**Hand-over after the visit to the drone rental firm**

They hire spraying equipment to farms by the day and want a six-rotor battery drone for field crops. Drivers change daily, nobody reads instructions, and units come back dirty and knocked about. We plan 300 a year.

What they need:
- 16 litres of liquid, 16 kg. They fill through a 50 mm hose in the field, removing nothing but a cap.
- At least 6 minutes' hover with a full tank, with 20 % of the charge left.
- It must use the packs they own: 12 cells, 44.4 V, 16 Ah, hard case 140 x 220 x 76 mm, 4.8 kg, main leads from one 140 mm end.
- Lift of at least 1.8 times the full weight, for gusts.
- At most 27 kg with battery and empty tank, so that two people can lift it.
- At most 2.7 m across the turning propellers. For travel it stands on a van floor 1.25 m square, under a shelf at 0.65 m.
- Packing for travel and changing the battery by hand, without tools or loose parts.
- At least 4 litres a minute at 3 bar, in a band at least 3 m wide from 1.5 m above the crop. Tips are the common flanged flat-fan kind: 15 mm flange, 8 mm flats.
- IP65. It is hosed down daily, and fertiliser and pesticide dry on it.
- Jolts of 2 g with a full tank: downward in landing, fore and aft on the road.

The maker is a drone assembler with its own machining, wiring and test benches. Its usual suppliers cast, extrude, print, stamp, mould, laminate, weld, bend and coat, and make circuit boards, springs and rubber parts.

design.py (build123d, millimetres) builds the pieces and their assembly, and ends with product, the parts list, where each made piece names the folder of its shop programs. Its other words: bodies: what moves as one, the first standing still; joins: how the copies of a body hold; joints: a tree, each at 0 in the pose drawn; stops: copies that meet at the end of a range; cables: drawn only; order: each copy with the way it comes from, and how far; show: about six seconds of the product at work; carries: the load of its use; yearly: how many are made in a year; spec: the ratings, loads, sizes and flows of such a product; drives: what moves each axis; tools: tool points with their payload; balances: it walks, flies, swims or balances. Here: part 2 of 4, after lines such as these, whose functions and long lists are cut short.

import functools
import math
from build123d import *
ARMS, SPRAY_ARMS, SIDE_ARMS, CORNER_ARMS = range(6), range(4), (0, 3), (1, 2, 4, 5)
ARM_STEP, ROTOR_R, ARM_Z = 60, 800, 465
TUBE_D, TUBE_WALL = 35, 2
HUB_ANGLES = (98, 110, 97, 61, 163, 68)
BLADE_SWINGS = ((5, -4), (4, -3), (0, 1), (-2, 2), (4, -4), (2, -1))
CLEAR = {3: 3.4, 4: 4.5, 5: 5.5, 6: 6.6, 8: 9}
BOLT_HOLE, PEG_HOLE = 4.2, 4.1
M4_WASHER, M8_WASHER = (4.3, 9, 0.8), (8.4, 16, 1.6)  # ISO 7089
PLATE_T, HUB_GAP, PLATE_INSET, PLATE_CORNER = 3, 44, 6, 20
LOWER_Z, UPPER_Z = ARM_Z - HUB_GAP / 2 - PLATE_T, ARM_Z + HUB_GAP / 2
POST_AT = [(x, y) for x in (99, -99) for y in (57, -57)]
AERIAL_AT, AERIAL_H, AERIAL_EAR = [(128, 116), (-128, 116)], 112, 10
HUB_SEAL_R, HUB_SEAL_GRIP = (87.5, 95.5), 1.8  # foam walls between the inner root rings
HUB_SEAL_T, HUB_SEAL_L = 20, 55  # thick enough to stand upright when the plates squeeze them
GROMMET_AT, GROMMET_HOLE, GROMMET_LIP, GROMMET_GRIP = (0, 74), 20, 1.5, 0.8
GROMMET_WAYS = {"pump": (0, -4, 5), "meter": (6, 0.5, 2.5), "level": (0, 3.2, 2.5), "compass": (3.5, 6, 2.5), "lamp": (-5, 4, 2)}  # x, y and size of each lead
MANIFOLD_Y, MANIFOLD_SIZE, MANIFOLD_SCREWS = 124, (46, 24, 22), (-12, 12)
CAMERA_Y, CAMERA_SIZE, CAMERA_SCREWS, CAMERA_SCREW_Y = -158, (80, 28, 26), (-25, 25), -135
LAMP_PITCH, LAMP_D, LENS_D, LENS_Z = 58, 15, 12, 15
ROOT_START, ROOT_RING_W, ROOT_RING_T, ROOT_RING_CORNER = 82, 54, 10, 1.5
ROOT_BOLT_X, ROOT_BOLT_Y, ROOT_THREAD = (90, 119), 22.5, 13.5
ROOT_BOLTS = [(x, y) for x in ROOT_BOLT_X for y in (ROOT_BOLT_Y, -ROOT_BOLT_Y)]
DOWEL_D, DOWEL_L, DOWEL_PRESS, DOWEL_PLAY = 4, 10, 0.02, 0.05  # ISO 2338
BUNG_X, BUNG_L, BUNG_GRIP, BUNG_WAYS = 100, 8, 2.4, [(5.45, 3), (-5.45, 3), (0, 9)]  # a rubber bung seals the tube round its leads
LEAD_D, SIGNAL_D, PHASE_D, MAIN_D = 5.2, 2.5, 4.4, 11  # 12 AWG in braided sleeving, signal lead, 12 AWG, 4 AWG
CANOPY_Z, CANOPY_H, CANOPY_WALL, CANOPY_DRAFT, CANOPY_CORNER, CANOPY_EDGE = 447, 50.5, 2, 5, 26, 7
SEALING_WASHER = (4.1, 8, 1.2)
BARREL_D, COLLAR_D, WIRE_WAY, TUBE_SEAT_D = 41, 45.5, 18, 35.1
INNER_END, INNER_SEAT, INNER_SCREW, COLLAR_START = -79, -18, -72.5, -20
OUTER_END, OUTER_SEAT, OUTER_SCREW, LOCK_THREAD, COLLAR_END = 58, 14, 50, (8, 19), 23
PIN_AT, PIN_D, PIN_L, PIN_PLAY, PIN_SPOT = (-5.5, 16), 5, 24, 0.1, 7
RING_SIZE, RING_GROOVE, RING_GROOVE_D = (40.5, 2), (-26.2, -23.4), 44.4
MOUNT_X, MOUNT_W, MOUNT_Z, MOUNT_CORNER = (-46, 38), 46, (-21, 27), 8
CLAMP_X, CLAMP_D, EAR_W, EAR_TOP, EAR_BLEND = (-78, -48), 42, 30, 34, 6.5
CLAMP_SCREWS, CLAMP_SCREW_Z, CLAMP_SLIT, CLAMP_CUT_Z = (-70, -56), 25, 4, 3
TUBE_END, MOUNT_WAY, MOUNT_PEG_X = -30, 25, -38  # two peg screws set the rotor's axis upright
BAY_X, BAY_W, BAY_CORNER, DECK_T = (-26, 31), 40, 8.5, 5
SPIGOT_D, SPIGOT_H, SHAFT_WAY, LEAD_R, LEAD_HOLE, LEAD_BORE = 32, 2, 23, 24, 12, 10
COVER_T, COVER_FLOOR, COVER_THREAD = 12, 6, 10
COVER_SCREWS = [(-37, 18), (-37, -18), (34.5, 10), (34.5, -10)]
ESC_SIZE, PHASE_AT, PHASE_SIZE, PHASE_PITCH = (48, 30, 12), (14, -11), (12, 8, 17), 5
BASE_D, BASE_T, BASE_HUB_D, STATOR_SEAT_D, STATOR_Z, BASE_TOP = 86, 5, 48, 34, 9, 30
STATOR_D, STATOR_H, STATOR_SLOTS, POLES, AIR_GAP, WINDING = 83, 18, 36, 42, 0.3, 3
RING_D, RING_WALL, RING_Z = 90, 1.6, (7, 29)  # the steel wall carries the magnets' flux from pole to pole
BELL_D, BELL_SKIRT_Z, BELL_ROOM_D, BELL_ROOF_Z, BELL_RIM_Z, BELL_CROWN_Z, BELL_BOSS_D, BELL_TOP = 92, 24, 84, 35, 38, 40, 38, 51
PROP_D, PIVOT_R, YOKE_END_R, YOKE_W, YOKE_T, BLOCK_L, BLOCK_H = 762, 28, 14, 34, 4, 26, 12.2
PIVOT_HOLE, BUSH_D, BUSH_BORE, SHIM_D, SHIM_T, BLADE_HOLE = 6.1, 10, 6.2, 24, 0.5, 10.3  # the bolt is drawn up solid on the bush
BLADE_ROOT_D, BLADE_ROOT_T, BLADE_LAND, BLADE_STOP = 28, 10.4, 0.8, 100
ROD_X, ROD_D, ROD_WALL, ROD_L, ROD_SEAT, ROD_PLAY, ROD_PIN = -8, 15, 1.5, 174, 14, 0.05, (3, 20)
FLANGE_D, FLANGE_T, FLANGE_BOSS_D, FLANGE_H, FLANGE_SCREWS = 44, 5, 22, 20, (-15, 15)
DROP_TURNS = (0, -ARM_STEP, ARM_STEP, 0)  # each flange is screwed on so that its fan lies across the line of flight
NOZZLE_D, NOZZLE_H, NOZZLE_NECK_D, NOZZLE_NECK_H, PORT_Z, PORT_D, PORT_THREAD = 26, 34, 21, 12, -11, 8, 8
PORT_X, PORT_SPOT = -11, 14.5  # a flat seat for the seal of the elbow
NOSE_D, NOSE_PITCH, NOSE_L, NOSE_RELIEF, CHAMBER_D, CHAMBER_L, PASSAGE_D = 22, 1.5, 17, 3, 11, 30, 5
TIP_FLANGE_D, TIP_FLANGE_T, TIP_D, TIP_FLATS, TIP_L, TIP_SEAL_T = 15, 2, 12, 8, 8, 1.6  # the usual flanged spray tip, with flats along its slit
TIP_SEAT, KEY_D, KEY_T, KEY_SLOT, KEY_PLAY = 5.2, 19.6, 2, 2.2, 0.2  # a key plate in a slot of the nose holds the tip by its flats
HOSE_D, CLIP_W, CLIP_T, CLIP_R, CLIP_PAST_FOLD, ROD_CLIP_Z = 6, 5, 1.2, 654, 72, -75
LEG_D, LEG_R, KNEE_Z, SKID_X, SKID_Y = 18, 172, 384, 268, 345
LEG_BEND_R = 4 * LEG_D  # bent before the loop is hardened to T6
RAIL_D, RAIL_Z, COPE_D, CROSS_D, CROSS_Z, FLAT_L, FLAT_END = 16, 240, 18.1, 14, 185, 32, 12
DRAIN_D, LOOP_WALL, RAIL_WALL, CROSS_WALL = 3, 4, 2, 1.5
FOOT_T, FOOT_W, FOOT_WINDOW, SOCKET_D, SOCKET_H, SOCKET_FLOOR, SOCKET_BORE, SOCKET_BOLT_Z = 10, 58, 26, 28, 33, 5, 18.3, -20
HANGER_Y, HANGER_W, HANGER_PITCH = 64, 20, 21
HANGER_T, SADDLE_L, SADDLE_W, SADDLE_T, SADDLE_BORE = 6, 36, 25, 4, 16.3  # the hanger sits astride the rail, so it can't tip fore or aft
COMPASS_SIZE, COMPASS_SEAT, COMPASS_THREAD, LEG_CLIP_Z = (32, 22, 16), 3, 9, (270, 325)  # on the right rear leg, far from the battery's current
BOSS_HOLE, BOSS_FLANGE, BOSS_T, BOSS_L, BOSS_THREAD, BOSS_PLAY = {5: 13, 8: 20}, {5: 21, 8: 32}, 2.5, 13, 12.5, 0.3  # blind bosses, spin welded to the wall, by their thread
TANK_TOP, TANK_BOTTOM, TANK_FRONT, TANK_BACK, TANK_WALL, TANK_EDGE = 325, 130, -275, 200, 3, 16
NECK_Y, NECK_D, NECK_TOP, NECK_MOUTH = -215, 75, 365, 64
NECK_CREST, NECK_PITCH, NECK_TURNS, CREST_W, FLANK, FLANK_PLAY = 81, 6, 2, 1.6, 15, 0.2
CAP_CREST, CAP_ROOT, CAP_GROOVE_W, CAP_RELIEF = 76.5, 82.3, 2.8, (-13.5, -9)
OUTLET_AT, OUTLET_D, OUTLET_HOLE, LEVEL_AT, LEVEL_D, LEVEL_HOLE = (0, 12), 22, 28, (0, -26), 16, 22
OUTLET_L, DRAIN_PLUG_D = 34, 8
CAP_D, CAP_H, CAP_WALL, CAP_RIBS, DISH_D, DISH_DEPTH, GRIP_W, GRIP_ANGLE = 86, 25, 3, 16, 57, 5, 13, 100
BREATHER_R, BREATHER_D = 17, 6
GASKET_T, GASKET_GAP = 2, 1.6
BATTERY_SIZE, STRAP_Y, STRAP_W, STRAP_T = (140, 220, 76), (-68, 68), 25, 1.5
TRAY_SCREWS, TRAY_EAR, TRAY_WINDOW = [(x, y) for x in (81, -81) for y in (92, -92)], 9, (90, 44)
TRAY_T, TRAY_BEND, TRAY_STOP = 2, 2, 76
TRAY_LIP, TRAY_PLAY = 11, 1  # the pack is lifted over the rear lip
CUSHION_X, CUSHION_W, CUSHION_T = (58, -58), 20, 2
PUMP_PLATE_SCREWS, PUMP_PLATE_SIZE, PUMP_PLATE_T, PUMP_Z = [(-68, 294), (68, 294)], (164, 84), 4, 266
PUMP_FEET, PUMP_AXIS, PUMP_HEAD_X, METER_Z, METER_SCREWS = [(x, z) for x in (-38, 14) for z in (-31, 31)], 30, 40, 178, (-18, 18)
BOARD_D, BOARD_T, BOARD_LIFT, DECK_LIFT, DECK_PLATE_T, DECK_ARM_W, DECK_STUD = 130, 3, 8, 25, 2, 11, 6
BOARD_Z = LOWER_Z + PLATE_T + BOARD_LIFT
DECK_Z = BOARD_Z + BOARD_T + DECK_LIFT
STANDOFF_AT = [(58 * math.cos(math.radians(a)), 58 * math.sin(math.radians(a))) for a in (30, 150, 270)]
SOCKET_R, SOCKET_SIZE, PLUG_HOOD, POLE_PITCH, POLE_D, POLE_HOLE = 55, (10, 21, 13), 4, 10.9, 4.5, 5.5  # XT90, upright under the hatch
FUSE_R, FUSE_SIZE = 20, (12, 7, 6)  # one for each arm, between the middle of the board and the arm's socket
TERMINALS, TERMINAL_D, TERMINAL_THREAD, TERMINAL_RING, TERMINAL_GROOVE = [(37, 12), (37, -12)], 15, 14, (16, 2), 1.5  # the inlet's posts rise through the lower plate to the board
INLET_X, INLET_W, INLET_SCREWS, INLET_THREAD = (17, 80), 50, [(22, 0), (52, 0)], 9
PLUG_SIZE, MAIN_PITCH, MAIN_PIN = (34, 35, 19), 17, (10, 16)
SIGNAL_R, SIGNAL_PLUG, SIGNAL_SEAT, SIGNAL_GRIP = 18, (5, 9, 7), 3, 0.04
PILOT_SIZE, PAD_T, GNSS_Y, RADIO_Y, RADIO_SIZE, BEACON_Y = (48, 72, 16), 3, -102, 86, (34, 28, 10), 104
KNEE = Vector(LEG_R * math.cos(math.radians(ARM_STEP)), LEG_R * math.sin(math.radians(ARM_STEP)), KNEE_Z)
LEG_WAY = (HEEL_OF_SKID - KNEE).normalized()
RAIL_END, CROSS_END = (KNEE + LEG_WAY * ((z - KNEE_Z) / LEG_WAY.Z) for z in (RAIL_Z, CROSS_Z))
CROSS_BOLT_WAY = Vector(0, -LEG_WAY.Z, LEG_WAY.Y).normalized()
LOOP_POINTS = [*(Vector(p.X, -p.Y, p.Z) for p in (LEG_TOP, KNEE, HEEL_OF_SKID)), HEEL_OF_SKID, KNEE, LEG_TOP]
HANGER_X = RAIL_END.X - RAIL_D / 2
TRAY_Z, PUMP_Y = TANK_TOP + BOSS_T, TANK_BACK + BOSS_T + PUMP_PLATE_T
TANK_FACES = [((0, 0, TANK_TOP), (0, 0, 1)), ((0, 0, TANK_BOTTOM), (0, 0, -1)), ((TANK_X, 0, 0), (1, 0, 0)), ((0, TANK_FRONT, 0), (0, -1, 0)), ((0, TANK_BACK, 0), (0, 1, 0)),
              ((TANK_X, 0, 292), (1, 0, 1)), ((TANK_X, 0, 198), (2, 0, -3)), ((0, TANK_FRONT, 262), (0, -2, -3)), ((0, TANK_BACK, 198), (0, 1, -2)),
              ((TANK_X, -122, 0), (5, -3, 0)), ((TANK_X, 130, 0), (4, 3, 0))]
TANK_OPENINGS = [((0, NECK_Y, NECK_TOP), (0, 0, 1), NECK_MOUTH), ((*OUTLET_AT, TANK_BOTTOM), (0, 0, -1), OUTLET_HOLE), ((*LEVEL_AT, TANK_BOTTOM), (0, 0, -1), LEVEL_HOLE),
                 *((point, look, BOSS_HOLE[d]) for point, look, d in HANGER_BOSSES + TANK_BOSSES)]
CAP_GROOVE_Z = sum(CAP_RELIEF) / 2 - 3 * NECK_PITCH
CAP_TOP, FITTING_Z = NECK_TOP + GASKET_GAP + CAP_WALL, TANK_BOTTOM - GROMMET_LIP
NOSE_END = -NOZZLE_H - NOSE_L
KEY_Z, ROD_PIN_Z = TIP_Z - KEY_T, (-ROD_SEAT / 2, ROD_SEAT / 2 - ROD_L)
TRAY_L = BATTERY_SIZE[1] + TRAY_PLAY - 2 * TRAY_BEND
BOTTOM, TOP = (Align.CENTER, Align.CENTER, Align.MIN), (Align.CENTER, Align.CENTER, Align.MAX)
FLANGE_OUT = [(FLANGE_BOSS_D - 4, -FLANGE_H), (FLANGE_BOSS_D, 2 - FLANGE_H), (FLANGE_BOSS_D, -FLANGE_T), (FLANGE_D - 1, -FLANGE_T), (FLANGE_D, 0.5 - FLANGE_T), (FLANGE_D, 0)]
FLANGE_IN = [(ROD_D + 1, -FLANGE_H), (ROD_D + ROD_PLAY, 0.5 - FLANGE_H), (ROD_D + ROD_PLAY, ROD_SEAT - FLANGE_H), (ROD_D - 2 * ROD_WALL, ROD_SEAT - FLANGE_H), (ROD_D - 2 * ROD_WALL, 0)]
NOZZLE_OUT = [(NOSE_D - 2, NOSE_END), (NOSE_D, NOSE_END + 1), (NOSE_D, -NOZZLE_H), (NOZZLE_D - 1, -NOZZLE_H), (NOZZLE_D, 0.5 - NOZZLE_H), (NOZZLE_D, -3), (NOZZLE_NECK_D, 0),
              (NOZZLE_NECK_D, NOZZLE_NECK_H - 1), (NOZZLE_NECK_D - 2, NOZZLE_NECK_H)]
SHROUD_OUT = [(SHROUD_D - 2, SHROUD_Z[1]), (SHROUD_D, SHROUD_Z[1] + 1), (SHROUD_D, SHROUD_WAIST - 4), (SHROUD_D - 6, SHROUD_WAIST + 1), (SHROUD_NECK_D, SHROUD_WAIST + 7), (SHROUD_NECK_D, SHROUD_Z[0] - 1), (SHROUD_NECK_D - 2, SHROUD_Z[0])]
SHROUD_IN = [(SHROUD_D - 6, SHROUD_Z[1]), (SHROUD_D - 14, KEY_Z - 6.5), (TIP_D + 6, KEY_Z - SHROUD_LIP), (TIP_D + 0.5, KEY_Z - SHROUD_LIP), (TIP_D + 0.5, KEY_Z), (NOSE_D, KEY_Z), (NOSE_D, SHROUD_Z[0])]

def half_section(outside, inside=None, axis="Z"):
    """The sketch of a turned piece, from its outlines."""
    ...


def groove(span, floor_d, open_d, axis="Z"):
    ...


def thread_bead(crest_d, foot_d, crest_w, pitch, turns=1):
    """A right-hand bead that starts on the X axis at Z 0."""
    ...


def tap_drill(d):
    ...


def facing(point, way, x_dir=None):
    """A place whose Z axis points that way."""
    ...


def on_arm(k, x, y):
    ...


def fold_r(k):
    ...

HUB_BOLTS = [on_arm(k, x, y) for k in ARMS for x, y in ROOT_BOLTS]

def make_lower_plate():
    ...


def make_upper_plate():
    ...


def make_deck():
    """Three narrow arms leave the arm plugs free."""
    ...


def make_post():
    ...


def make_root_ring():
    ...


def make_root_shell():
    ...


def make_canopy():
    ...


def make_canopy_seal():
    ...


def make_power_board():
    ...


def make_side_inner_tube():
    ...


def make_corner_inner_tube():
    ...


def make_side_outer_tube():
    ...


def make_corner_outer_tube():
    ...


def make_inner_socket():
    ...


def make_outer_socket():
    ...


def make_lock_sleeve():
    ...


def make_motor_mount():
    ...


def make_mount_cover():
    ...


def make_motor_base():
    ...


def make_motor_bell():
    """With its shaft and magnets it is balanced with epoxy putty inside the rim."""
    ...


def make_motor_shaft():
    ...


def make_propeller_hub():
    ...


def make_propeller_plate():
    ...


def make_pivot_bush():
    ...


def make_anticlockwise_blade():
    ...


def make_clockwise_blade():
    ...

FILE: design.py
# ---------------------------------------------------------------- nozzle drops

def make_rod_flange():
    with BuildPart() as flange:
        revolve(half_section(FLANGE_OUT, FLANGE_IN), Axis.Z)
        with PolarLocations(FLANGE_SCREWS[1], len(ARMS)):
            Hole(CLEAR[4] / 2)
        with Locations(facing((0, 0, ROD_SEAT / 2 - FLANGE_H), (0, 1, 0))):
            Hole(ROD_PIN[0] / 2)
    return flange.part


def make_drop_rod():
    with BuildPart() as rod:
        Cylinder(ROD_D / 2, ROD_L, align=TOP)
        Hole(ROD_D / 2 - ROD_WALL)
        with Locations(*[facing((0, 0, z), (0, 1, 0)) for z in ROD_PIN_Z]):
            Hole(ROD_PIN[0] / 2)
    return rod.part


def make_nozzle_body():
    with BuildPart() as body:
        revolve(half_section(NOZZLE_OUT), Axis.Z)
        with Locations((0, 0, NOZZLE_NECK_H)):
            CounterSinkHole((ROD_D - ROD_PLAY) / 2, ROD_D / 2 + 0.5, ROD_SEAT, 90)
        with Locations(facing((0, 0, NOZZLE_NECK_H - ROD_SEAT / 2), (0, 1, 0))):
            Hole(ROD_PIN[0] / 2)
        revolve(groove((-NOZZLE_H - NOSE_RELIEF, -NOZZLE_H), NOSE_D - 2.2, NOSE_D + 2), Axis.Z, mode=Mode.SUBTRACT)
        with Locations(facing((0, 0, NOSE_END), (0, 0, -1))):
            CounterBoreHole(PASSAGE_D / 2, CHAMBER_D / 2, CHAMBER_L, PORT_Z - NOSE_END)
            Hole((TIP_FLANGE_D + KEY_PLAY) / 2, TIP_SEAT)
        with Locations((0, 0, NOSE_END)):
            Box(NOZZLE_D, TIP_FLANGE_D + 2 * KEY_PLAY, KEY_SLOT, align=BOTTOM, mode=Mode.SUBTRACT)
        with Locations(facing((PORT_X, 0, PORT_Z), (-1, 0, 0))):
            Cylinder(PORT_SPOT / 2, NOZZLE_D, align=BOTTOM, mode=Mode.SUBTRACT)
            CounterBoreHole(tap_drill(PORT_D) / 2, PORT_D / 2, PORT_THREAD, 3 - PORT_X)
    return body.part


def make_nozzle_cap():
    with BuildPart() as cap:
        revolve(half_section(SHROUD_OUT, SHROUD_IN), Axis.Z)
        revolve(groove((KEY_Z, KEY_Z + NOSE_RELIEF), NOSE_D - 2, NOSE_D + 0.4), Axis.Z, mode=Mode.SUBTRACT)
    return cap.part


def flatted(d, flats):
    with BuildSketch() as outline:
        Circle(d / 2)
        Rectangle(2 * d, flats, mode=Mode.INTERSECT)
    return outline.sketch


def make_tip_key():
    """The cap bears on it, so that tightening can't turn the tip."""
    with BuildPart() as key:
        extrude(flatted(KEY_D, TIP_FLANGE_D + KEY_PLAY), KEY_T)
        extrude(flatted(TIP_D + 2 * KEY_PLAY, TIP_FLATS + KEY_PLAY), KEY_T, mode=Mode.SUBTRACT)
    return key.part


# ---------------------------------------------------------------- undercarriage

def loop_holes():
    """A point on the tube's axis and the direction of each cross hole, with its size. Both legs are drilled alike, so a loop fits either side."""
    across = Vector(*on_arm(1, 0, 1), 0)
    rear = [(Vector(KNEE.X, KNEE.Y, LOWER_Z + SOCKET_BOLT_Z), across, CLEAR[4]), (CROSS_END, CROSS_BOLT_WAY, CLEAR[5])]
    return rear + [(Vector(p.X, -p.Y, p.Z), Vector(w.X, -w.Y, w.Z), d) for p, w, d in rear]


def make_skid_loop():
    with BuildPart() as loop:
        with BuildLine() as path:
            FilletPolyline(*LOOP_POINTS, radius=LEG_BEND_R)
        with BuildSketch(Plane(LOOP_POINTS[0], z_dir=(0, 0, -1))):
            Circle(LEG_D / 2)
            Circle(LEG_D / 2 - LOOP_WALL, mode=Mode.SUBTRACT)
        sweep(path=path.line)
        for point, way, d in loop_holes():
            with Locations(facing(point, way)):
                Cylinder(d / 2, 1.5 * LEG_D, mode=Mode.SUBTRACT)
        with Locations(facing((SKID_X, 0, 0), (0, 0, -1))):  # drain
            Hole(DRAIN_D / 2, LEG_D / 2)
    return loop.part


def make_side_rail():
    with BuildPart() as rail:
        with BuildSketch(Plane.XZ):
            Circle(RAIL_D / 2)
            Circle(RAIL_D / 2 - RAIL_WALL, mode=Mode.SUBTRACT)
        extrude(amount=RAIL_END.Y + 2, both=True)
        with Locations(*[facing((0, s * RAIL_END.Y, 0), (LEG_WAY.X, s * LEG_WAY.Y, LEG_WAY.Z)) for s in (1, -1)]):
            Cylinder(COPE_D / 2, 3 * LEG_D, mode=Mode.SUBTRACT)
        with Locations(*[facing((0, y, 0), (1, 0, 0)) for y in (HANGER_Y, -HANGER_Y)]):
            Hole(CLEAR[5] / 2)
    return rail.part


def make_cross_tube():
    end, flat_w = CROSS_END.X + FLAT_END, math.pi * (CROSS_D - CROSS_WALL) / 2 + CROSS_WALL
    stations = (end - FLAT_L - 1.2 * CROSS_D, end - FLAT_L)
    with BuildPart() as tube:
        for inset, mode in ((0, Mode.ADD), (CROSS_WALL, Mode.SUBTRACT)):
            with BuildSketch(Plane.YZ.offset(stations[0])) as barrel:
                SlotOverall(CROSS_D - 2 * inset + 0.02, CROSS_D - 2 * inset)
            with BuildSketch(Plane.YZ.offset(stations[1])) as flat:
                SlotOverall(flat_w - 2 * inset, max(2 * (CROSS_WALL - inset), 0.1))
            loft([barrel.sketch, flat.sketch], mode=mode)
            extrude(barrel.sketch, -stations[0], mode=mode)
            if not inset:
                extrude(flat.sketch, FLAT_L)
        with Locations((CROSS_END.X, 0)):
            Hole(CLEAR[5] / 2)
        mirror(about=Plane.YZ)
        with Locations(facing((0, 0, -CROSS_D / 2), (0, 0, -1))):
            Hole(DRAIN_D / 2, CROSS_D / 2)
    return tube.part


def foot_outline():
    with BuildSketch() as outline:
        with Locations(*ROOT_BOLTS):
            Circle(FOOT_W / 2 - ROOT_BOLT_Y)
        with Locations((LEG_R, 0)):
            Circle(SOCKET_D / 2)
        make_hull()
    return outline.sketch


def make_leg_socket():
    with BuildPart() as socket:
        extrude(foot_outline(), FOOT_T, dir=(0, 0, -1))
        with Locations((LEG_R, 0)):
            Cylinder(SOCKET_D / 2, SOCKET_H, align=TOP)
        with Locations(facing((LEG_R, 0, -SOCKET_H), (0, 0, -1))):
            CounterSinkHole(SOCKET_BORE / 2, SOCKET_BORE / 2 + 0.8, SOCKET_H - SOCKET_FLOOR, 90)
        with Locations(facing((LEG_R, 0, SOCKET_BOLT_Z), (0, 1, 0))):
            Hole(BOLT_HOLE / 2)
        with Locations(*ROOT_BOLTS):
            Hole(CLEAR[4] / 2)
        with Locations((sum(ROOT_BOLT_X) / 2, 0)):
            Hole(FOOT_WINDOW / 2)
    return socket.part


def hanger_outline():
    with BuildSketch() as outline:
        with Locations((0, SADDLE_T / 2)):
            Rectangle(SADDLE_L, RAIL_D + SADDLE_T)
        with Locations((0, HANGER_PITCH)):
            Circle(HANGER_W / 2)
        make_hull()
    return outline.sketch


def make_tank_hanger():
    """The rail lies along X, in the bottom of the saddle."""
    with BuildPart() as hanger:
        extrude(hanger_outline(), SADDLE_W)
        with Locations((0, RAIL_D / 2 + SADDLE_T, HANGER_T)):
            Box(SADDLE_L, HANGER_PITCH, SADDLE_W, align=(Align.CENTER, Align.MIN, Align.MIN), mode=Mode.SUBTRACT)
        with BuildSketch(Plane.YZ):
            with Locations((-RAIL_D / 2, HANGER_T + RAIL_D / 2)):
                SlotOverall(2 * RAIL_D, SADDLE_BORE)
        extrude(amount=SADDLE_L, both=True, mode=Mode.SUBTRACT)
        with Locations((0, 0, SADDLE_W)):
            CounterBoreHole(2.5, CLEAR[5] / 2, SADDLE_W - HANGER_T)
        with Locations((0, HANGER_PITCH)):
            Hole(CLEAR[8] / 2)
    return hanger.part


# ---------------------------------------------------------------- tank

@functools.cache
def tank_skin(wall):
    """The closed tank as moulded; with its wall, the room inside it."""
    with BuildPart() as skin:
        Box(1000, 1000, 1000)
        for (x, y, z), (i, j, k) in TANK_FACES:
            for s in (1, -1) if i else (1,):
                split(bisect_by=Plane((s * x, y, z), z_dir=(s * i, j, k)).offset(-TANK_EDGE), keep=Keep.BOTTOM)
        offset(amount=TANK_EDGE - wall, kind=Kind.ARC)
        with Locations((0, NECK_Y, TANK_TOP - TANK_EDGE)):
            Cylinder(NECK_D / 2 - wall, NECK_TOP - wall - TANK_TOP + TANK_EDGE, align=BOTTOM)
        fillet(skin.edges().group_by(Axis.Z)[-1], 4 - wall)
        if wall:
            with Locations((0, NECK_Y, TANK_TOP - 2 * wall)):
                Cone(NECK_D / 2 + 0.6 * wall, NECK_D / 2 - 1.4 * wall, 2 * wall, align=BOTTOM)
    return skin.part


@functools.cache
def tank_outside():
    """The neck's thread lies on the lower flank of the cap's groove when the cap is shut."""
    drop = (CAP_GROOVE_W - CREST_W + (CAP_ROOT - NECK_CREST) * math.tan(math.radians(FLANK))) / 2 - FLANK_PLAY
    with BuildPart() as outside:
        add(tank_skin(0))
        with Locations((0, NECK_Y, CAP_TOP + CAP_GROOVE_Z + NECK_PITCH * (1 - GRIP_ANGLE / 360) - drop)):
            add(thread_bead(NECK_CREST, NECK_D - 0.6, CREST_W, NECK_PITCH, NECK_TURNS))
    return outside.part


def make_tank():
    with BuildPart() as tank:
        add(tank_outside())
        add(tank_skin(TANK_WALL), mode=Mode.SUBTRACT)
        for point, way, d in TANK_OPENINGS:
            with Locations(facing(point, way)):
                Hole(d / 2, 2 * TANK_WALL)
    return tank.part


def cap_skin(wall):
    """The cap as a solid, its top at Z 0; with its wall, the room under it."""
    rim, dish = CAP_CREST - 0.2 if wall else CAP_D, DISH_D + 2 * wall
    with BuildPart() as skin:
        revolve(half_section([(rim + 0.5, -CAP_H - bool(wall)), (rim, -wall)]), Axis.Z)
        fillet(skin.edges().group_by(Axis.Z)[-1], max(CAP_WALL - wall, 0.8))
        with BuildSketch(Plane.XY.offset(1 - wall)) as hollows:
            Circle(dish / 2)
            Rectangle(2 * dish, GRIP_W - 2 * wall, mode=Mode.SUBTRACT)
            fillet(hollows.vertices(), 3 + wall)
        extrude(amount=-DISH_DEPTH - 1, taper=5, mode=Mode.SUBTRACT)
        fillet(skin.edges().filter_by_position(Axis.Z, -DISH_DEPTH - wall - 0.1, -DISH_DEPTH - wall + 0.1), 1.2 + wall / 2)
    return skin.part


def cap_outside():
    with BuildPart() as outside:
        add(cap_skin(0))
        with BuildSketch(Plane.XY.offset(-CAP_H)):
            with PolarLocations(CAP_D / 2, CAP_RIBS):
                Circle(2)
        extrude(amount=CAP_H - CAP_WALL - 1, taper=1.5)
    return outside.part


def cap_moulding():
    with BuildPart() as cap:
        add(cap_outside())
        add(cap_skin(CAP_WALL), mode=Mode.SUBTRACT)
        with Locations((0, BREATHER_R)):
            Hole(BREATHER_D / 2)
    return cap.part


def make_filler_cap():
    """The thread is cut into the moulding."""
    with BuildPart() as cap:
        add(cap_moulding())
        revolve(groove(CAP_RELIEF, CAP_CREST - 1, CAP_ROOT + 0.2), Axis.Z, mode=Mode.SUBTRACT)
        for z in (CAP_GROOVE_Z + turn * NECK_PITCH for turn in range(3)):
            with Locations((0, 0, z)):
                add(thread_bead(CAP_ROOT, CAP_CREST - 0.3, CAP_GROOVE_W, NECK_PITCH), mode=Mode.SUBTRACT)
    return cap.part


def make_cap_gasket():
    with BuildPart() as gasket:
        Cylinder(CAP_CREST / 2 + 0.2, GASKET_T, align=TOP)
        Hole(NECK_MOUTH / 2)
    return gasket.part


TRAY_ENDS = [(-1, TRAY_STOP, TRAY_EAR), (1, TRAY_LIP, 4)]  # the end, the height of its flange and the flange's corners


def tray_outline():
    """The floor of the tray, between the bends of its front stop and its rear lip."""
    with BuildSketch() as outline:
        Rectangle(BATTERY_SIZE[0], TRAY_L)
        for y in {y for x, y in TRAY_SCREWS}:
            with Locations((0, y)):
                Rectangle(2 * (TRAY_SCREWS[0][0] + TRAY_EAR), 2 * TRAY_EAR)
        fillet([v for v in outline.vertices() if abs(v.Y) < TRAY_L / 2 - 1], 4)
        with GridLocations(0, 68, 1, 3):
            RectangleRounded(*TRAY_WINDOW, 10, mode=Mode.SUBTRACT)
        with Locations(*TRAY_SCREWS):
            Circle(CLEAR[5] / 2, mode=Mode.SUBTRACT)
    return outline.sketch


def make_battery_tray():
    width = BATTERY_SIZE[0]
    with BuildPart() as tray:
        extrude(tray_outline(), TRAY_T)
        for end, height, corner in TRAY_ENDS:
            with BuildSketch(Plane.XZ.offset(-end * TRAY_L / 2)):
                Rectangle(width, TRAY_T, align=(Align.CENTER, Align.MIN))
            revolve(axis=Axis((0, end * TRAY_L / 2, TRAY_T + TRAY_BEND), (end, 0, 0)), revolution_arc=90)
            with BuildSketch(Plane.XZ.offset(-end * (TRAY_L / 2 + TRAY_BEND))) as flange:
                with Locations((0, TRAY_T + TRAY_BEND)):
                    Rectangle(width, height - TRAY_T - TRAY_BEND, align=(Align.CENTER, Align.MIN))
                fillet(flange.vertices().group_by(Axis.Y)[-1], corner)
            extrude(amount=-end * TRAY_T)
    return tray.part


PUMP_TAPS = [*PUMP_FEET, *((PUMP_HEAD_X + x, METER_Z - PUMP_Z) for x in METER_SCREWS)]


def make_pump_plate():
    with BuildPart() as plate:
        with BuildSketch() as outline:
            Rectangle(*PUMP_PLATE_SIZE)
            with Locations((PUMP_HEAD_X, 0)):
                Rectangle(54, PUMP_Z - METER_Z + 10, align=(Align.CENTER, Align.MAX))
            fillet(outline.vertices(), 6)
            with Locations((-12, 0)):
                RectangleRounded(76, 40, 10, mode=Mode.SUBTRACT)
        extrude(amount=-PUMP_PLATE_T)
        for places, d in (([(x, z - PUMP_Z) for x, z in PUMP_PLATE_SCREWS], CLEAR[5]), (PUMP_TAPS, 4)):
            with Locations(*places):
                Hole(d / 2)
    return plate.part


# ---------------------------------------------------------------- bought parts

def screw(d, length, head_d, head_h, key, domed):
    shank = [(0.77 * d, -length), (d, 0.12 * d - length), (d, 0), (head_d, 0)]
    head = [(head_d, 0.15 * head_h), (0.9 * head_d, 0.4 * head_h), (0.45 * head_d, head_h)] if domed else [(head_d, 0.9 * head_h), (0.9 * head_d, head_h)]
    with BuildPart() as part:
        revolve(half_section(shank + head), Axis.Z)
        with BuildSketch(Plane.XY.offset(head_h)):
            RegularPolygon(key / 2, 6, major_radius=False)
        extrude(amount=-0.55 * head_h, mode=Mode.SUBTRACT)
    return part.part


@functools.cache
def make_cap_screw(d, length):
    """ISO 4762"""
    return screw(d, length, {3: 5.5, 4: 7, 5: 8.5, 8: 13}[d], d, {3: 2.5, 4: 3, 5: 4, 8: 6}[d], False)


@functools.cache
def make_button_screw(d, length):
    """ISO 7380"""
    return screw(d, length, {3: 5.7, 4: 7.6, 5: 9.5, 6: 10.5, 8: 14}[d], 0.55 * d, {3: 2, 4: 2.5, 5: 3, 6: 4, 8: 5}[d], True)


@functools.cache
def make_locknut(d):
    """ISO 10511"""
    flats, body, height = {3: (5.5, 2.4, 3.9), 4: (7, 3.2, 5), 5: (8, 4.7, 6.2), 6: (10, 5.2, 7)}[d]
    with BuildPart() as nut:
        with BuildSketch():
            RegularPolygon(flats / 2, 6, major_radius=False)
        extrude(amount=body)
        with Locations((0, 0, body)):
            Cone(0.47 * flats, 0.4 * flats, height - body, align=BOTTOM)
        Hole(d / 2)
    return nut.part


@functools.cache
def make_ring(bore, outside, height):
    """A washer, a shim, or one ring of a ball bearing."""
    with BuildPart() as ring:
        Cylinder(outside / 2, height, align=BOTTOM)
        Hole(bore / 2)
    return ring.part


@functools.cache
def make_pin(d, length, end):
    with BuildPart() as pin:
        Cylinder(d / 2, length, align=BOTTOM)
        chamfer(pin.edges().filter_by(GeomType.CIRCLE), end)
    return pin.part


def make_o_ring(bore, cord):
    with BuildPart() as ring:
        Torus((bore + cord) / 2, cord / 2)
    return ring.part


def make_stator():
    with BuildPart() as stator:
        with BuildSketch(Plane.XY.offset(STATOR_Z)):
            Circle(STATOR_D / 2)
            Circle(STATOR_SEAT_D / 2, mode=Mode.SUBTRACT)
            with PolarLocations(STATOR_D / 2, STATOR_SLOTS, start_angle=180 / STATOR_SLOTS):
                Rectangle(3, 1.6, mode=Mode.SUBTRACT)
            with PolarLocations(LEAD_R - 1, 4, start_angle=45):
                Circle(4.5, mode=Mode.SUBTRACT)
        extrude(amount=STATOR_H)
        with BuildSketch(Plane.XY.offset(STATOR_Z - WINDING)):
            with PolarLocations(STATOR_D / 2 - 6.5, STATOR_SLOTS):
                Rectangle(9, 4.8)
        extrude(amount=STATOR_H + 2 * WINDING)
    return stator.part


def make_magnet_ring():
    with BuildPart() as ring:
        revolve(groove(RING_Z, RING_D - 2 * RING_WALL, RING_D), Axis.Z)
        with BuildSketch(Plane.XY.offset(STATOR_Z)):
            with PolarLocations(STATOR_D / 2 + AIR_GAP + 1, POLES):
                Rectangle(2, 5.2)
        extrude(amount=STATOR_H)
    return ring.part


def phase_poles(x):
    return [facing((x, 0, PHASE_SIZE[2] / 2 + pole * PHASE_PITCH), (-1, 0, 0)) for pole in (-1, 0, 1)]


def make_speed_controller():
    """The socket of the motor's plug stands on its potting."""
    with BuildPart() as controller:
        with BuildSketch():
            with Locations((sum(BAY_X) / 2, 0)):
                RectangleRounded(*ESC_SIZE[:2], 4)
        extrude(amount=ESC_SIZE[2])
        with Locations((*PHASE_AT, ESC_SIZE[2])):
            Box(*PHASE_SIZE, align=(Align.MIN, Align.CENTER, Align.MIN))
            with Locations(*phase_poles(0)):
                Hole(2, 8)
    return controller.part


def make_phase_plug():
    """Its contacts are snapped in after the leads have passed the bush."""
    with BuildPart() as plug:
        Box(*PHASE_SIZE, align=(Align.MAX, Align.CENTER, Align.MIN))
        chamfer(plug.edges().filter_by(Axis.X).group_by(Axis.Z)[-1], 1.5)
        with Locations(*phase_poles(0)):
            Cylinder(2, 7, align=TOP)
    return plug.part


def make_hose_clip(d):
    """A nylon tie round a tube along X, with an eye below for the hose."""
    eye = (0, -d / 2 - CLIP_T - HOSE_D / 2 - 0.2)
    with BuildPart() as clip:
        with BuildSketch(Plane.YZ):
            Circle(d / 2 + CLIP_T)
            with Locations(eye):
                Circle(HOSE_D / 2 + 0.4 + CLIP_T)
                with Locations((0, -HOSE_D / 2 - 3)):
                    Rectangle(4, 5)
                Circle(HOSE_D / 2 + 0.4, mode=Mode.SUBTRACT)
            Circle(d / 2, mode=Mode.SUBTRACT)
        extrude(amount=CLIP_W / 2, both=True)
    return clip.part


def make_nozzle_elbow():
    with BuildPart() as elbow:
        Cylinder(PORT_D / 2, PORT_THREAD - 1.5, align=TOP)
        with BuildSketch():
            RegularPolygon(6, 6, major_radius=False)
        extrude(amount=4)
        Cylinder(5.5, 15, align=BOTTOM)
        with Locations(facing((0, 0, 10), (1, 0, 0))):
            Cylinder(5, 14, align=BOTTOM)
            Cylinder(2, 14, align=BOTTOM, mode=Mode.SUBTRACT)
        with Locations((0, 0, 12)):
            Cylinder(2, 20, align=TOP, mode=Mode.SUBTRACT)
    return elbow.part


def make_check_strainer():
    with BuildPart() as strainer:
        revolve(half_section([(TIP_FLANGE_D, -TIP_SEAL_T), (TIP_FLANGE_D, 0), (10, 0), (10, 21)]), Axis.Z)
        Hole(2.5)
    return strainer.part


def make_spray_tip():
    """Its fan spreads along X."""
    with BuildPart() as tip:
        revolve(half_section([(TIP_D - 4, -TIP_L), (TIP_D, 3 - TIP_L), (TIP_D, 0), (TIP_FLANGE_D, 0), (TIP_FLANGE_D, TIP_FLANGE_T)], [(1.6, -TIP_L), (1.6, 2.5 - TIP_L), (6, 5 - TIP_L), (6, TIP_FLANGE_T)]), Axis.Z)
        with Locations(*[(0, s * (TIP_FLATS + TIP_D) / 2, 0) for s in (1, -1)]):
            Box(TIP_D, TIP_D, TIP_L, align=TOP, mode=Mode.SUBTRACT)
        with Locations((0, 0, -TIP_L)):
            Box(TIP_D, 1.2, 3, mode=Mode.SUBTRACT)
    return tip.part


@functools.cache
def make_tank_boss(d):
    """Its flange fuses to the tank's wall all round the hole. The metal thread is moulded into it and ends flush with its face; the lugs that spin it aren't drawn"""
    shank = BOSS_HOLE[d] - BOSS_PLAY
    with BuildPart() as boss:
        revolve(half_section([(shank - 2, -BOSS_L), (shank, 1 - BOSS_L), (shank, 0), (BOSS_FLANGE[d], 0), (BOSS_FLANGE[d], BOSS_T - 1), (BOSS_FLANGE[d] - 2, BOSS_T)]), Axis.Z)
        with Locations((0, 0, BOSS_T)):
            Hole(d / 2, BOSS_THREAD)
    return boss.part


def make_outlet():
    with BuildPart() as outlet:
        revolve(half_section([(18, -OUTLET_L), (18, -6), (OUTLET_D + 10, -6), (OUTLET_D + 10, 0), (OUTLET_D, 0), (OUTLET_D, 8), (OUTLET_D - 2, 8), (OUTLET_D - 2, 26)]), Axis.Z)
        with Locations(facing((0, 0, -21), (0, 1, 0))):
            Cylinder(7, 24, align=BOTTOM)
            Cylinder(4.5, 24, align=BOTTOM, mode=Mode.SUBTRACT)
        with Locations((0, 0, -25.5)):
            Cylinder(5, 60, align=BOTTOM, mode=Mode.SUBTRACT)
        with Locations((0, 0, 11)):
            Box(OUTLET_D + 2, 6, 6, mode=Mode.SUBTRACT)
        Hole(DRAIN_PLUG_D / 2)
    return outlet.part


def make_drain_plug():
    with BuildPart() as plug:
        Cylinder(DRAIN_PLUG_D / 2, 8, align=BOTTOM)
        Cylinder(9, 3, align=TOP)
        Box(18, 4, 10, align=TOP)
    return plug.part


def make_level_switch():
    with BuildPart() as switch:
        revolve(half_section([(10, -14), (10, -5), (LEVEL_D + 8, -5), (LEVEL_D + 8, 0), (LEVEL_D, 0), (LEVEL_D, 7), (6, 7), (6, 12), (LEVEL_D - 1, 12), (LEVEL_D - 1, 28), (6, 28), (6, 36)]), Axis.Z)
    return switch.part


def make_breather():
    with BuildPart() as breather:
        revolve(half_section([(BREATHER_D - 1, -CAP_WALL - 3), (BREATHER_D + 1, -CAP_WALL), (BREATHER_D + 0.4, -CAP_WALL), (BREATHER_D + 0.4, 0), (10, 0), (8, 1.5)]), Axis.Z)
        Hole(1.5)
    return breather.part

def make_pump():
    """Its feet lie on Z 0, its shaft along X."""
    with BuildPart() as pump:
        with BuildSketch():
            with Locations((-12, 0)):
                RectangleRounded(66, 76, 6)
        extrude(amount=7)
        with Locations(facing((-60, 0, PUMP_AXIS), (1, 0, 0))):
            Cylinder(24, 80, align=BOTTOM)
        with BuildSketch(Plane.YZ.offset(18)):
            with Locations((0, PUMP_AXIS)):
                RectangleRounded(52, 48, 9)
        extrude(amount=45)
        with Locations(facing((PUMP_HEAD_X, 0, PUMP_AXIS), (0, 1, 0))):
            Cylinder(7, 38, align=BOTTOM)
        with Locations(facing((63, 0, PUMP_AXIS), (1, 0, 0))):
            Cylinder(6, 20)
        room = half_section([(8.1, -57), (8.1, -50), (37, -50), (37, -8), (8.1, -8), (8.1, 24), (24, 24), (24, 36)], axis="X")
        revolve(Pos(0, 0, PUMP_AXIS) * room, Axis((0, 0, PUMP_AXIS), (1, 0, 0)), mode=Mode.SUBTRACT)
        with Locations(*PUMP_FEET):
            Hole(CLEAR[4] / 2)
    return pump.part


def make_pump_rotor():
    with BuildPart() as rotor:
        revolve(half_section([(8, -56.9), (8, -49.9), (36, -49.9), (36, -8.1), (8, -8.1), (8, 26)], axis="X"), Axis.X)
        with Locations(facing((25, 2, 0), (1, 0, 0))):
            Cylinder(8, 10, align=BOTTOM)
    return rotor.part


def make_flow_meter():
    with BuildPart() as meter:
        with BuildSketch():
            SlotCenterToCenter(METER_SCREWS[1] - METER_SCREWS[0], 12)
        extrude(amount=7)
        Cylinder(13, PUMP_AXIS + 8, align=BOTTOM)
        with Locations(facing((0, 0, PUMP_AXIS), (0, 1, 0))):
            Cylinder(7, 50)
            Hole(4.5)
        with Locations(*[(x, 0) for x in METER_SCREWS]):
            Hole(CLEAR[4] / 2)
    return meter.part


def make_manifold():
    with BuildPart() as manifold:
        Box(*MANIFOLD_SIZE, align=TOP)
        fillet(manifold.edges().filter_by(Axis.Z), 3)
        with Locations(*[facing((0, y, -16), (1, 0, 0)) for y in (6.5, -6.5)]):
            Cylinder(5, MANIFOLD_SIZE[0] + 10)
        with Locations(facing((0, 0, -14), (0, 1, 0))):
            Cylinder(6.5, MANIFOLD_SIZE[1] / 2 + 6, align=BOTTOM)
        with Locations(*[(x, 0) for x in MANIFOLD_SCREWS]):
            Hole(CLEAR[3] / 2)
    return manifold.part


def make_case(size, corner=3, edge=1):
    """A cased unit that stands on Z 0."""
    with BuildPart() as case:
        with BuildSketch():
            RectangleRounded(*size[:2], corner)
        extrude(amount=size[2])
        chamfer(case.edges().group_by(Axis.Z)[-1], edge)
    return case.part


def make_battery():
    with BuildPart() as battery:
        Box(*BATTERY_SIZE, align=BOTTOM)
        fillet(battery.edges().filter_by(Axis.Y).group_by(Axis.Z)[-1], 6)
    return battery.part


def make_strap():
    width, height = BATTERY_SIZE[0], BATTERY_SIZE[2] + CUSHION_T + TRAY_T
    with BuildPart() as strap:
        for grow, mode in ((STRAP_T, Mode.ADD), (0, Mode.SUBTRACT)):
            with BuildSketch(Plane.XZ) as band:
                with Locations((0, height / 2)):
                    Rectangle(width + 2 * grow, height + 2 * grow)
                fillet(band.vertices().group_by(Axis.Y)[-1], 6 + grow)
            extrude(amount=STRAP_W / 2, both=True, mode=mode)
    return strap.part


def main_poles(x):
    return [facing((x, s * MAIN_PITCH / 2, -PLUG_SIZE[2] / 2 - 1), (-1, 0, 0)) for s in (1, -1)]


def make_battery_socket():
    """It hangs under Z 0. Its insulated posts end in the brass faces that the board is screwed to."""
    height, post = PLUG_SIZE[2] + 1, PLATE_T + BOARD_LIFT
    with BuildPart() as socket:
        with BuildSketch():
            with Locations((TERMINALS[0][0], 0)):
                RectangleRounded(2 * (TERMINALS[0][0] - INLET_X[0]), INLET_W, 8)
            with Locations((INLET_X[1], 0)):
                Rectangle(INLET_X[1] - TERMINALS[0][0], PLUG_SIZE[1], align=(Align.MAX, Align.CENTER))
        extrude(amount=-height)
        with Locations(*TERMINALS):
            Cylinder(TERMINAL_RING[0] / 2 + 1.3 * TERMINAL_RING[1], TERMINAL_GROOVE, align=TOP, mode=Mode.SUBTRACT)
            Cylinder(TERMINAL_RING[0] / 2, TERMINAL_GROOVE, align=TOP)
            Cylinder(TERMINAL_D / 2, post, align=BOTTOM)
            with Locations((0, 0, post)):
                Hole(4, TERMINAL_THREAD)
        with Locations(*INLET_SCREWS):
            Hole(2, INLET_THREAD)
        with Locations(*main_poles(INLET_X[1])):
            Cylinder(MAIN_PIN[0] / 2, MAIN_PIN[1], align=TOP)
    return socket.part


def make_battery_plug():
    """It hangs on the battery and is always live, so its contacts are sunk."""
    with BuildPart() as plug:
        with Locations((0, 0, -1)):
            Box(*PLUG_SIZE, align=(Align.MIN, Align.CENTER, Align.MAX))
        chamfer(plug.edges().filter_by(Axis.X).group_by(Axis.Y)[-1], 3)
        with Locations(*main_poles(0)):
            Hole(MAIN_PIN[0] / 2, MAIN_PIN[1] + 1)
    return plug.part


def make_arm_socket():
    with BuildPart() as socket:
        Box(*SOCKET_SIZE, align=BOTTOM)
        chamfer(socket.edges().filter_by(Axis.Z).group_by(Axis.Y)[-1], 2.5)
        with GridLocations(0, POLE_PITCH, 1, 2):
            Cylinder(POLE_HOLE / 2 - 0.15, BOARD_T + 1, align=TOP)
            with Locations((0, 0, SOCKET_SIZE[2])):
                Hole(POLE_D / 2, 9)
    return socket.part


def make_arm_plug():
    """Its hood turns the leads outward."""
    with BuildPart() as plug:
        with Locations((PLUG_HOOD / 2, 0)):
            Box(SOCKET_SIZE[0] + PLUG_HOOD, *SOCKET_SIZE[1:], align=BOTTOM)
        chamfer(plug.edges().filter_by(Axis.Z).group_by(Axis.Y)[-1], 2)
        with GridLocations(0, POLE_PITCH, 1, 2):
            Cylinder(POLE_D / 2, 8, align=TOP)
    return plug.part


def make_flight_controller():
    with BuildPart() as pilot:
        add(make_case(PILOT_SIZE))
        with Locations((0, 0, PILOT_SIZE[2] - SIGNAL_SEAT)):
            with PolarLocations(SIGNAL_R, len(ARMS)):
                add(make_case([size - SIGNAL_GRIP for size in SIGNAL_PLUG], 1, 0.5), mode=Mode.SUBTRACT)
    return pilot.part


def make_compass():
    """It sits astride a leg whose axis is X."""
    with BuildPart() as compass:
        with Locations((0, 0, LEG_D / 2 - COMPASS_SEAT)):
            add(make_case(COMPASS_SIZE))
        Cylinder(LEG_D / 2, 2 * COMPASS_SIZE[0], rotation=(0, 90, 0), mode=Mode.SUBTRACT)
        Cylinder(2.5, LEG_D / 2 + COMPASS_THREAD, align=BOTTOM, mode=Mode.SUBTRACT)
    return compass.part


def make_tube_bung():
    bore = TUBE_D - 2 * TUBE_WALL
    with BuildPart() as bung:
        revolve(half_section([(bore + BUNG_GRIP, 0), (bore + BUNG_GRIP, BUNG_L - 3), (bore - 1, BUNG_L)], axis="X"), Axis.X)
        for (y, z), d in zip(BUNG_WAYS, (LEAD_D, LEAD_D, SIGNAL_D)):
            with Locations(facing((0, y, z), (1, 0, 0))):
                Hole(d / 2)
    return bung.part


def make_standoff(length, stud):
    """Hexagon M3 standoff; with a stud, male below and female above."""
    with BuildPart() as standoff:
        with BuildSketch():
            RegularPolygon(2.75, 6, major_radius=False)
        extrude(amount=length)
        if stud:
            Cylinder(1.5, stud, align=TOP)
        with Locations((0, 0, length)):
            Hole(1.5, 10)
    return standoff.part


def make_grommet():
    """Its slit, which isn't drawn, lets the leads in from the side, and closes when it is pushed into the plate."""
    with BuildPart() as grommet:
        add(make_top_hat(GROMMET_HOLE, 0, PLATE_T + 2, 4, 2 * GROMMET_GRIP))
        for x, y, d in GROMMET_WAYS.values():
            with Locations((x, y)):
                Hole(d / 2)
    return grommet.part


def make_top_hat(hole, bore, length, brim, grip=GROMMET_GRIP / 2):
    """A rubber bush that is pushed into its hole up to the brim, which lies under Z 0."""
    with BuildPart() as bush:
        revolve(half_section([(hole + brim, -GROMMET_LIP), (hole + brim, 0), (hole + grip, 0), (hole + grip, length - 1), (hole - 0.6, length)]), Axis.Z)
        if bore:
            Hole(bore / 2)
    return bush.part


def make_hub_seal():
    """Drawn as it sits, squeezed by a quarter, and without the knife slits that pass the leads"""
    lean = math.radians(ARM_STEP / 2)
    side = [(r, r * math.tan(lean) - (ROOT_RING_W / 2 - HUB_SEAL_GRIP) / math.cos(lean)) for r in HUB_SEAL_R] + [(HUB_SEAL_R[0] + HUB_SEAL_T, HUB_SEAL_L / 2)]
    with BuildPart() as seal:
        with BuildSketch():
            Polygon(*[(x, -y) for x, y in side], *side[::-1], align=None)
        extrude(amount=HUB_GAP)
    return seal.part


def make_battery_cushion():
    with BuildPart() as cushion:
        Box(CUSHION_W, TRAY_L, CUSHION_T, align=BOTTOM)
    return cushion.part


def make_gnss():
    with BuildPart() as puck:
        Cylinder(20, 12, align=BOTTOM)
        fillet(puck.edges().group_by(Axis.Z)[-1], 5)
    return puck.part


def make_aerial():
    with BuildPart() as aerial:
        revolve(half_section([(12, 0), (12, 10), (9, 14), (9, 34), (7, 38), (5.5, AERIAL_H - 2), (3, AERIAL_H)]), Axis.Z)
        with Locations(facing((0, 0, 0), (0, 0, -1))):
            Hole(2, 8)
    return aerial.part


LENS_AT = [(-LAMP_PITCH / 2, LAMP_D), (LAMP_PITCH / 2, LAMP_D), (0, LENS_D)]


def make_camera():
    with BuildPart() as camera:
        with Locations((0, CAMERA_Y, 0)):
            Box(*CAMERA_SIZE, align=BOTTOM)
        fillet(camera.edges().filter_by(Axis.Y), 7)
        with Locations((0, CAMERA_SCREW_Y - 3, 0)):
            Box(CAMERA_SCREWS[1] - CAMERA_SCREWS[0] + 10, 16, 8, align=BOTTOM)
        for x, d in LENS_AT:
            with Locations(facing((x, CAMERA_Y - CAMERA_SIZE[1] / 2, LENS_Z), (0, -1, 0))):
                Hole(d / 2, 2)
        with Locations(*[(x, CAMERA_SCREW_Y) for x in CAMERA_SCREWS]):
            Hole(1.5)
    return camera.part


def make_lens(d):
    with BuildPart() as lens:
        revolve(half_section([(d, -2), (d, 0.5), (0.6 * d, 2)]), Axis.Z)
    return lens.part


# ---------------------------------------------------------------- places

UP, DOWN = (0, 0, 1), (0, 0, -1)
ARM = [Location((0, 0, ARM_Z), (0, 0, k * ARM_STEP)) for k in ARMS]
FOLD = [ARM[k] * Pos(fold_r(k), 0, 0) for k in ARMS]
MOUNT = [place * Pos(ROTOR_R, 0, 0) for place in ARM]
MOTOR = [place * Pos(0, 0, MOUNT_Z[1]) for place in MOUNT]
ROTOR = [Location(MOTOR[k].position, (0, 0, HUB_ANGLES[k])) for k in ARMS]
YOKE = [place * Pos(0, 0, BELL_TOP) for place in ROTOR]
PIVOT = [[YOKE[k] * Rot(0, 0, 180 * b) * Pos(PIVOT_R, 0, YOKE_T) for b in (0, 1)] for k in ARMS]
BLADE = [[PIVOT[k][b] * Location((0, 0, SHIM_T + BLADE_ROOT_T / 2), (0, 0, BLADE_SWINGS[k][b])) for b in (0, 1)] for k in ARMS]
COVER = [place * Pos(0, 0, MOUNT_Z[0] - COVER_T) for place in MOUNT]
DROP = [COVER[k] * Pos(ROD_X, 0, 0) for k in SPRAY_ARMS]
FLANGE = [place * Rot(0, 0, turn) for place, turn in zip(DROP, DROP_TURNS)]
ROD = [place * Pos(0, 0, ROD_SEAT - FLANGE_H) for place in FLANGE]
NOZZLE = [place * Pos(0, 0, ROD_SEAT - ROD_L - NOZZLE_NECK_H) for place in ROD]
SIDES = [Rot(0, 0, 0), Rot(0, 0, 180)]
FOOT = [Location((0, 0, LOWER_Z), (0, 0, k * ARM_STEP)) for k in CORNER_ARMS]
CROSS = SIDES[1] * facing(Vector(0, CROSS_END.Y, CROSS_Z) - CROSS_BOLT_WAY * (LEG_D / 2 + CROSS_WALL), CROSS_BOLT_WAY, (1, 0, 0))
HANGER = [side * facing((HANGER_X - HANGER_T, y, RAIL_Z), (1, 0, 0), (0, 1, 0)) for side in SIDES for y in (HANGER_Y, -HANGER_Y)]
CAP = Location((0, NECK_Y, CAP_TOP), (0, 0, GRIP_ANGLE))
PUMP_PLATE = facing((0, PUMP_Y - PUMP_PLATE_T, PUMP_Z), (0, -1, 0), (1, 0, 0))
PUMP = facing((0, PUMP_Y, PUMP_Z), (0, 1, 0), (1, 0, 0))
METER = facing((PUMP_HEAD_X, PUMP_Y, METER_Z), (0, 1, 0), (1, 0, 0))
FLOOR_Z, ROOF_Z, BATTERY_Z = LOWER_Z + PLATE_T, UPPER_Z + PLATE_T, TRAY_Z + TRAY_T
PILOT_Z = DECK_Z + DECK_PLATE_T + PAD_T
ARM_SOCKET = [Rot(0, 0, k * ARM_STEP) * Pos(SOCKET_R, 0, BOARD_Z + BOARD_T) for k in ARMS]
RING = [place * Pos(x, 0, 0) for place in ARM for x in ROOT_BOLT_X]
COMPASS = facing(CROSS_END, CROSS_BOLT_WAY, LEG_WAY)
LEG_CLIP = [facing(KNEE + LEG_WAY * ((z - KNEE_Z) / LEG_WAY.Z), -CROSS_BOLT_WAY, LEG_WAY) for z in LEG_CLIP_Z]
FOLD_SCREWS = (INNER_SCREW, OUTER_SCREW)

if __name__ == "__main__":
    root_shell, inner_socket, outer_socket, lock_sleeve = make_root_shell(), make_inner_socket(), make_outer_socket(), make_lock_sleeve()
    side_inner, corner_inner, side_outer, corner_outer = make_side_inner_tube(), make_corner_inner_tube(), make_side_outer_tube(), make_corner_outer_tube()
    motor_mount, mount_cover, motor_base, motor_bell, motor_shaft = make_motor_mount(), make_mount_cover(), make_motor_base(), make_motor_bell(), make_motor_shaft()
    propeller_hub, propeller_plate, pivot_bush = make_propeller_hub(), make_propeller_plate(), make_pivot_bush()
    anticlockwise_blade, clockwise_blade = make_anticlockwise_blade(), make_clockwise_blade()
    rod_flange, drop_rod, nozzle_body, nozzle_cap = make_rod_flange(), make_drop_rod(), make_nozzle_body(), make_nozzle_cap()
    post, skid_loop, side_rail, leg_socket, tank_hanger = make_post(), make_skid_loop(), make_side_rail(), make_leg_socket(), make_tank_hanger()
    hinge_pin, sleeve_ring, stator, magnet_ring, speed_controller = make_pin(PIN_D, PIN_L, 0.5), make_o_ring(*RING_SIZE), make_stator(), make_magnet_ring(), make_speed_controller()
    arm_clip, rod_clip, nozzle_elbow, check_strainer, spray_tip = make_hose_clip(TUBE_D), make_hose_clip(ROD_D), make_nozzle_elbow(), make_check_strainer(), make_spray_tip()
    root_ring, tube_bung, strap, arm_socket, arm_plug, aerial = make_root_ring(), make_tube_bung(), make_strap(), make_arm_socket(), make_arm_plug(), make_aerial()
    phase_plug, signal_plug, terminal_ring, tip_key, leg_clip = make_phase_plug(), make_case(SIGNAL_PLUG, 1, 0.5), make_o_ring(*TERMINAL_RING), make_tip_key(), make_hose_clip(LEG_D)
    board_standoff, deck_standoff, lamp, arm_fuse = make_standoff(BOARD_LIFT, 0), make_standoff(DECK_LIFT, DECK_STUD), make_lens(LAMP_D), make_case(FUSE_SIZE, 1, 0.5)
    lead_bush, cushion, hub_seal = make_top_hat(LEAD_HOLE, LEAD_BORE, DECK_T + BASE_T, 1.5), make_battery_cushion(), make_hub_seal()
    assembly = Compound(children=[
        Pos(0, 0, LOWER_Z) * make_lower_plate(),  # Lower plate-1
        Pos(0, 0, UPPER_Z) * make_upper_plate(),  # Upper plate-1
        *[place * Rot(turn, 0, 0) * root_shell for place in ARM for turn in (180, 0)],  # Root shell
        *[place * root_ring for place in RING],  # Root ring
        *[place * facing((0, 0, s * (HUB_GAP / 2 + PLATE_T)), (0, 0, -s)) * make_pin(DOWEL_D, DOWEL_L, 0.4) for place in RING for s in (1, -1)],  # Root dowel
        *[place * Pos(BUNG_X, 0, 0) * tube_bung for place in ARM],  # Tube bung
        *[Pos(x, y, ROOF_Z) * make_button_screw(4, 12) for x, y in HUB_BOLTS],  # Hub bolt
        *[facing((*on_arm(k, x, y), LOWER_Z), DOWN) * make_button_screw(4, 12) for k in SIDE_ARMS for x, y in ROOT_BOLTS],  # Floor screw
        *[place * facing((x, y, -FOOT_T), DOWN) * make_button_screw(4, 25) for place in FOOT for x, y in ROOT_BOLTS],  # Foot screw
        *[Pos(x, y, FLOOR_Z) * post for x, y in POST_AT],  # Canopy post
        *[facing((x, y, LOWER_Z), DOWN) * make_button_screw(4, 10) for x, y in POST_AT],  # Post screw
        *[Location((0, 0, FLOOR_Z), (0, 0, (k + 0.5) * ARM_STEP)) * hub_seal for k in ARMS],  # Hub seal
        Pos(0, 0, ROOF_Z) * make_canopy_seal(),  # Canopy seal-1
        Pos(0, 0, CANOPY_Z) * make_canopy(),  # Canopy-1
        *[Pos(x, y, CANOPY_Z + CANOPY_H) * make_ring(*SEALING_WASHER) for x, y in POST_AT],  # Sealing washer
        *[Pos(x, y, CANOPY_Z + CANOPY_H + SEALING_WASHER[2] - 0.15) * make_button_screw(4, 10) for x, y in POST_AT],  # Canopy screw
        Pos(*GROMMET_AT, LOWER_Z) * make_grommet(),  # Grommet-1
        Pos(0, 0, LOWER_Z) * make_battery_socket(),  # Battery socket-1
        *[Pos(x, y, LOWER_Z - TERMINAL_GROOVE / 2) * terminal_ring for x, y in TERMINALS],  # Terminal ring
        *[Pos(x, y, FLOOR_Z) * make_button_screw(4, 10) for x, y in INLET_SCREWS],  # Socket screw
        *[Pos(x, y, FLOOR_Z) * board_standoff for x, y in STANDOFF_AT],  # Board standoff
        *[facing((x, y, LOWER_Z), DOWN) * make_button_screw(3, 6) for x, y in STANDOFF_AT],  # Standoff screw
        Pos(0, 0, BOARD_Z) * make_power_board(),  # Power board-1
        *[Pos(x, y, BOARD_Z + BOARD_T) * make_ring(*M8_WASHER) for x, y in TERMINALS],  # Terminal washer
        *[Pos(x, y, BOARD_Z + BOARD_T + M8_WASHER[2]) * make_button_screw(8, 16) for x, y in TERMINALS],  # Terminal screw
        *[place * arm_socket for place in ARM_SOCKET],  # Arm socket
        *[Rot(0, 0, k * ARM_STEP) * Pos(FUSE_R, 0, BOARD_Z + BOARD_T) * arm_fuse for k in ARMS],  # Arm fuse
        *[place * Pos(0, 0, SOCKET_SIZE[2]) * arm_plug for place in ARM_SOCKET],  # Arm plug
        *[Pos(x, y, BOARD_Z + BOARD_T) * deck_standoff for x, y in STANDOFF_AT],  # Deck standoff
        Pos(0, 0, DECK_Z) * make_deck(),  # Deck-1
        *[Pos(x, y, DECK_Z + DECK_PLATE_T) * make_button_screw(3, 8) for x, y in STANDOFF_AT],  # Deck screw
        Pos(0, 0, PILOT_Z - PAD_T) * make_case((PILOT_SIZE[0] - 4, PILOT_SIZE[1] - 4, PAD_T), edge=0.2),  # Damping pad-1
        Pos(0, 0, PILOT_Z) * make_flight_controller(),  # Flight controller-1
        *[Rot(0, 0, k * ARM_STEP) * Pos(SIGNAL_R, 0, PILOT_Z + PILOT_SIZE[2] - SIGNAL_SEAT) * signal_plug for k in ARMS],  # Signal plug
        Pos(0, GNSS_Y, ROOF_Z) * make_gnss(),  # Satellite receiver-1
        Pos(0, RADIO_Y, ROOF_Z) * make_case(RADIO_SIZE),  # Radio-1
        facing((0, BEACON_Y, LOWER_Z), DOWN) * make_case((24, 14, 8)),  # Status lamp-1
        *[Pos(x, y, FLOOR_Z) * aerial for x, y in AERIAL_AT],  # Aerial
        *[facing((x, y, LOWER_Z), DOWN) * make_button_screw(4, 10) for x, y in AERIAL_AT],  # Aerial screw
        Pos(0, 0, FLOOR_Z) * make_camera(),  # Camera-1
        *[facing((x, CAMERA_Y - CAMERA_SIZE[1] / 2, FLOOR_Z + LENS_Z), (0, -1, 0)) * lamp for x, d in LENS_AT[:2]],  # Head lamp
        facing((0, CAMERA_Y - CAMERA_SIZE[1] / 2, FLOOR_Z + LENS_Z), (0, -1, 0)) * make_lens(LENS_D),  # Camera lens-1
        *[facing((x, CAMERA_SCREW_Y, LOWER_Z), DOWN) * make_button_screw(3, 10) for x in CAMERA_SCREWS],  # Camera screw
        *[ARM[k] * Pos(ROOT_START, 0, 0) * side_inner for k in SIDE_ARMS],  # Side inner tube
        *[ARM[k] * Pos(ROOT_START, 0, 0) * corner_inner for k in CORNER_ARMS],  # Corner inner tube
        *[FOLD[k] * Pos(OUTER_SEAT, 0, 0) * side_outer for k in SIDE_ARMS],  # Side outer tube
        *[FOLD[k] * Pos(OUTER_SEAT, 0, 0) * corner_outer for k in CORNER_ARMS],  # Corner outer tube
        *[place * inner_socket for place in FOLD],  # Inner socket
        *[place * outer_socket for place in FOLD],  # Outer socket
        *[place * lock_sleeve for place in FOLD],  # Lock sleeve
        *[place * facing((sum(RING_GROOVE) / 2, 0, 0), (1, 0, 0)) * sleeve_ring for place in FOLD],  # Sleeve ring
        *[place * Pos(*PIN_AT, -PIN_L / 2) * hinge_pin for place in FOLD],  # Hinge pin
        *[place * facing((x, s * BARREL_D / 2, 0), (0, s, 0)) * make_ring(*M4_WASHER) for place in FOLD for x in FOLD_SCREWS for s in (1, -1)],  # Socket washer
        *[place * facing((x, s * (BARREL_D / 2 + M4_WASHER[2]), 0), (0, s, 0)) * make_cap_screw(4, 6) for place in FOLD for x in FOLD_SCREWS for s in (1, -1)],  # Socket bolt
        *[place * motor_mount for place in MOUNT],  # Motor mount
        *[place * facing((x, -EAR_W / 2, CLAMP_SCREW_Z), (0, -1, 0)) * make_cap_screw(4, 30) for place in MOUNT for x in CLAMP_SCREWS],  # Clamp screw
        *[place * facing((MOUNT_PEG_X, s * MOUNT_W / 2, 0), (0, s, 0)) * make_button_screw(4, 8) for place in MOUNT for s in (1, -1)],  # Peg screw
        *[place * mount_cover for place in COVER],  # Mount cover
        *[place * facing((x, y, 0), DOWN) * make_cap_screw(3, 20) for place in COVER for x, y in COVER_SCREWS],  # Cover screw
        *[place * Pos(0, 0, COVER_FLOOR) * speed_controller for place in COVER],  # Speed controller
        *[place * Pos(*PHASE_AT, COVER_FLOOR + ESC_SIZE[2]) * phase_plug for place in COVER],  # Phase plug
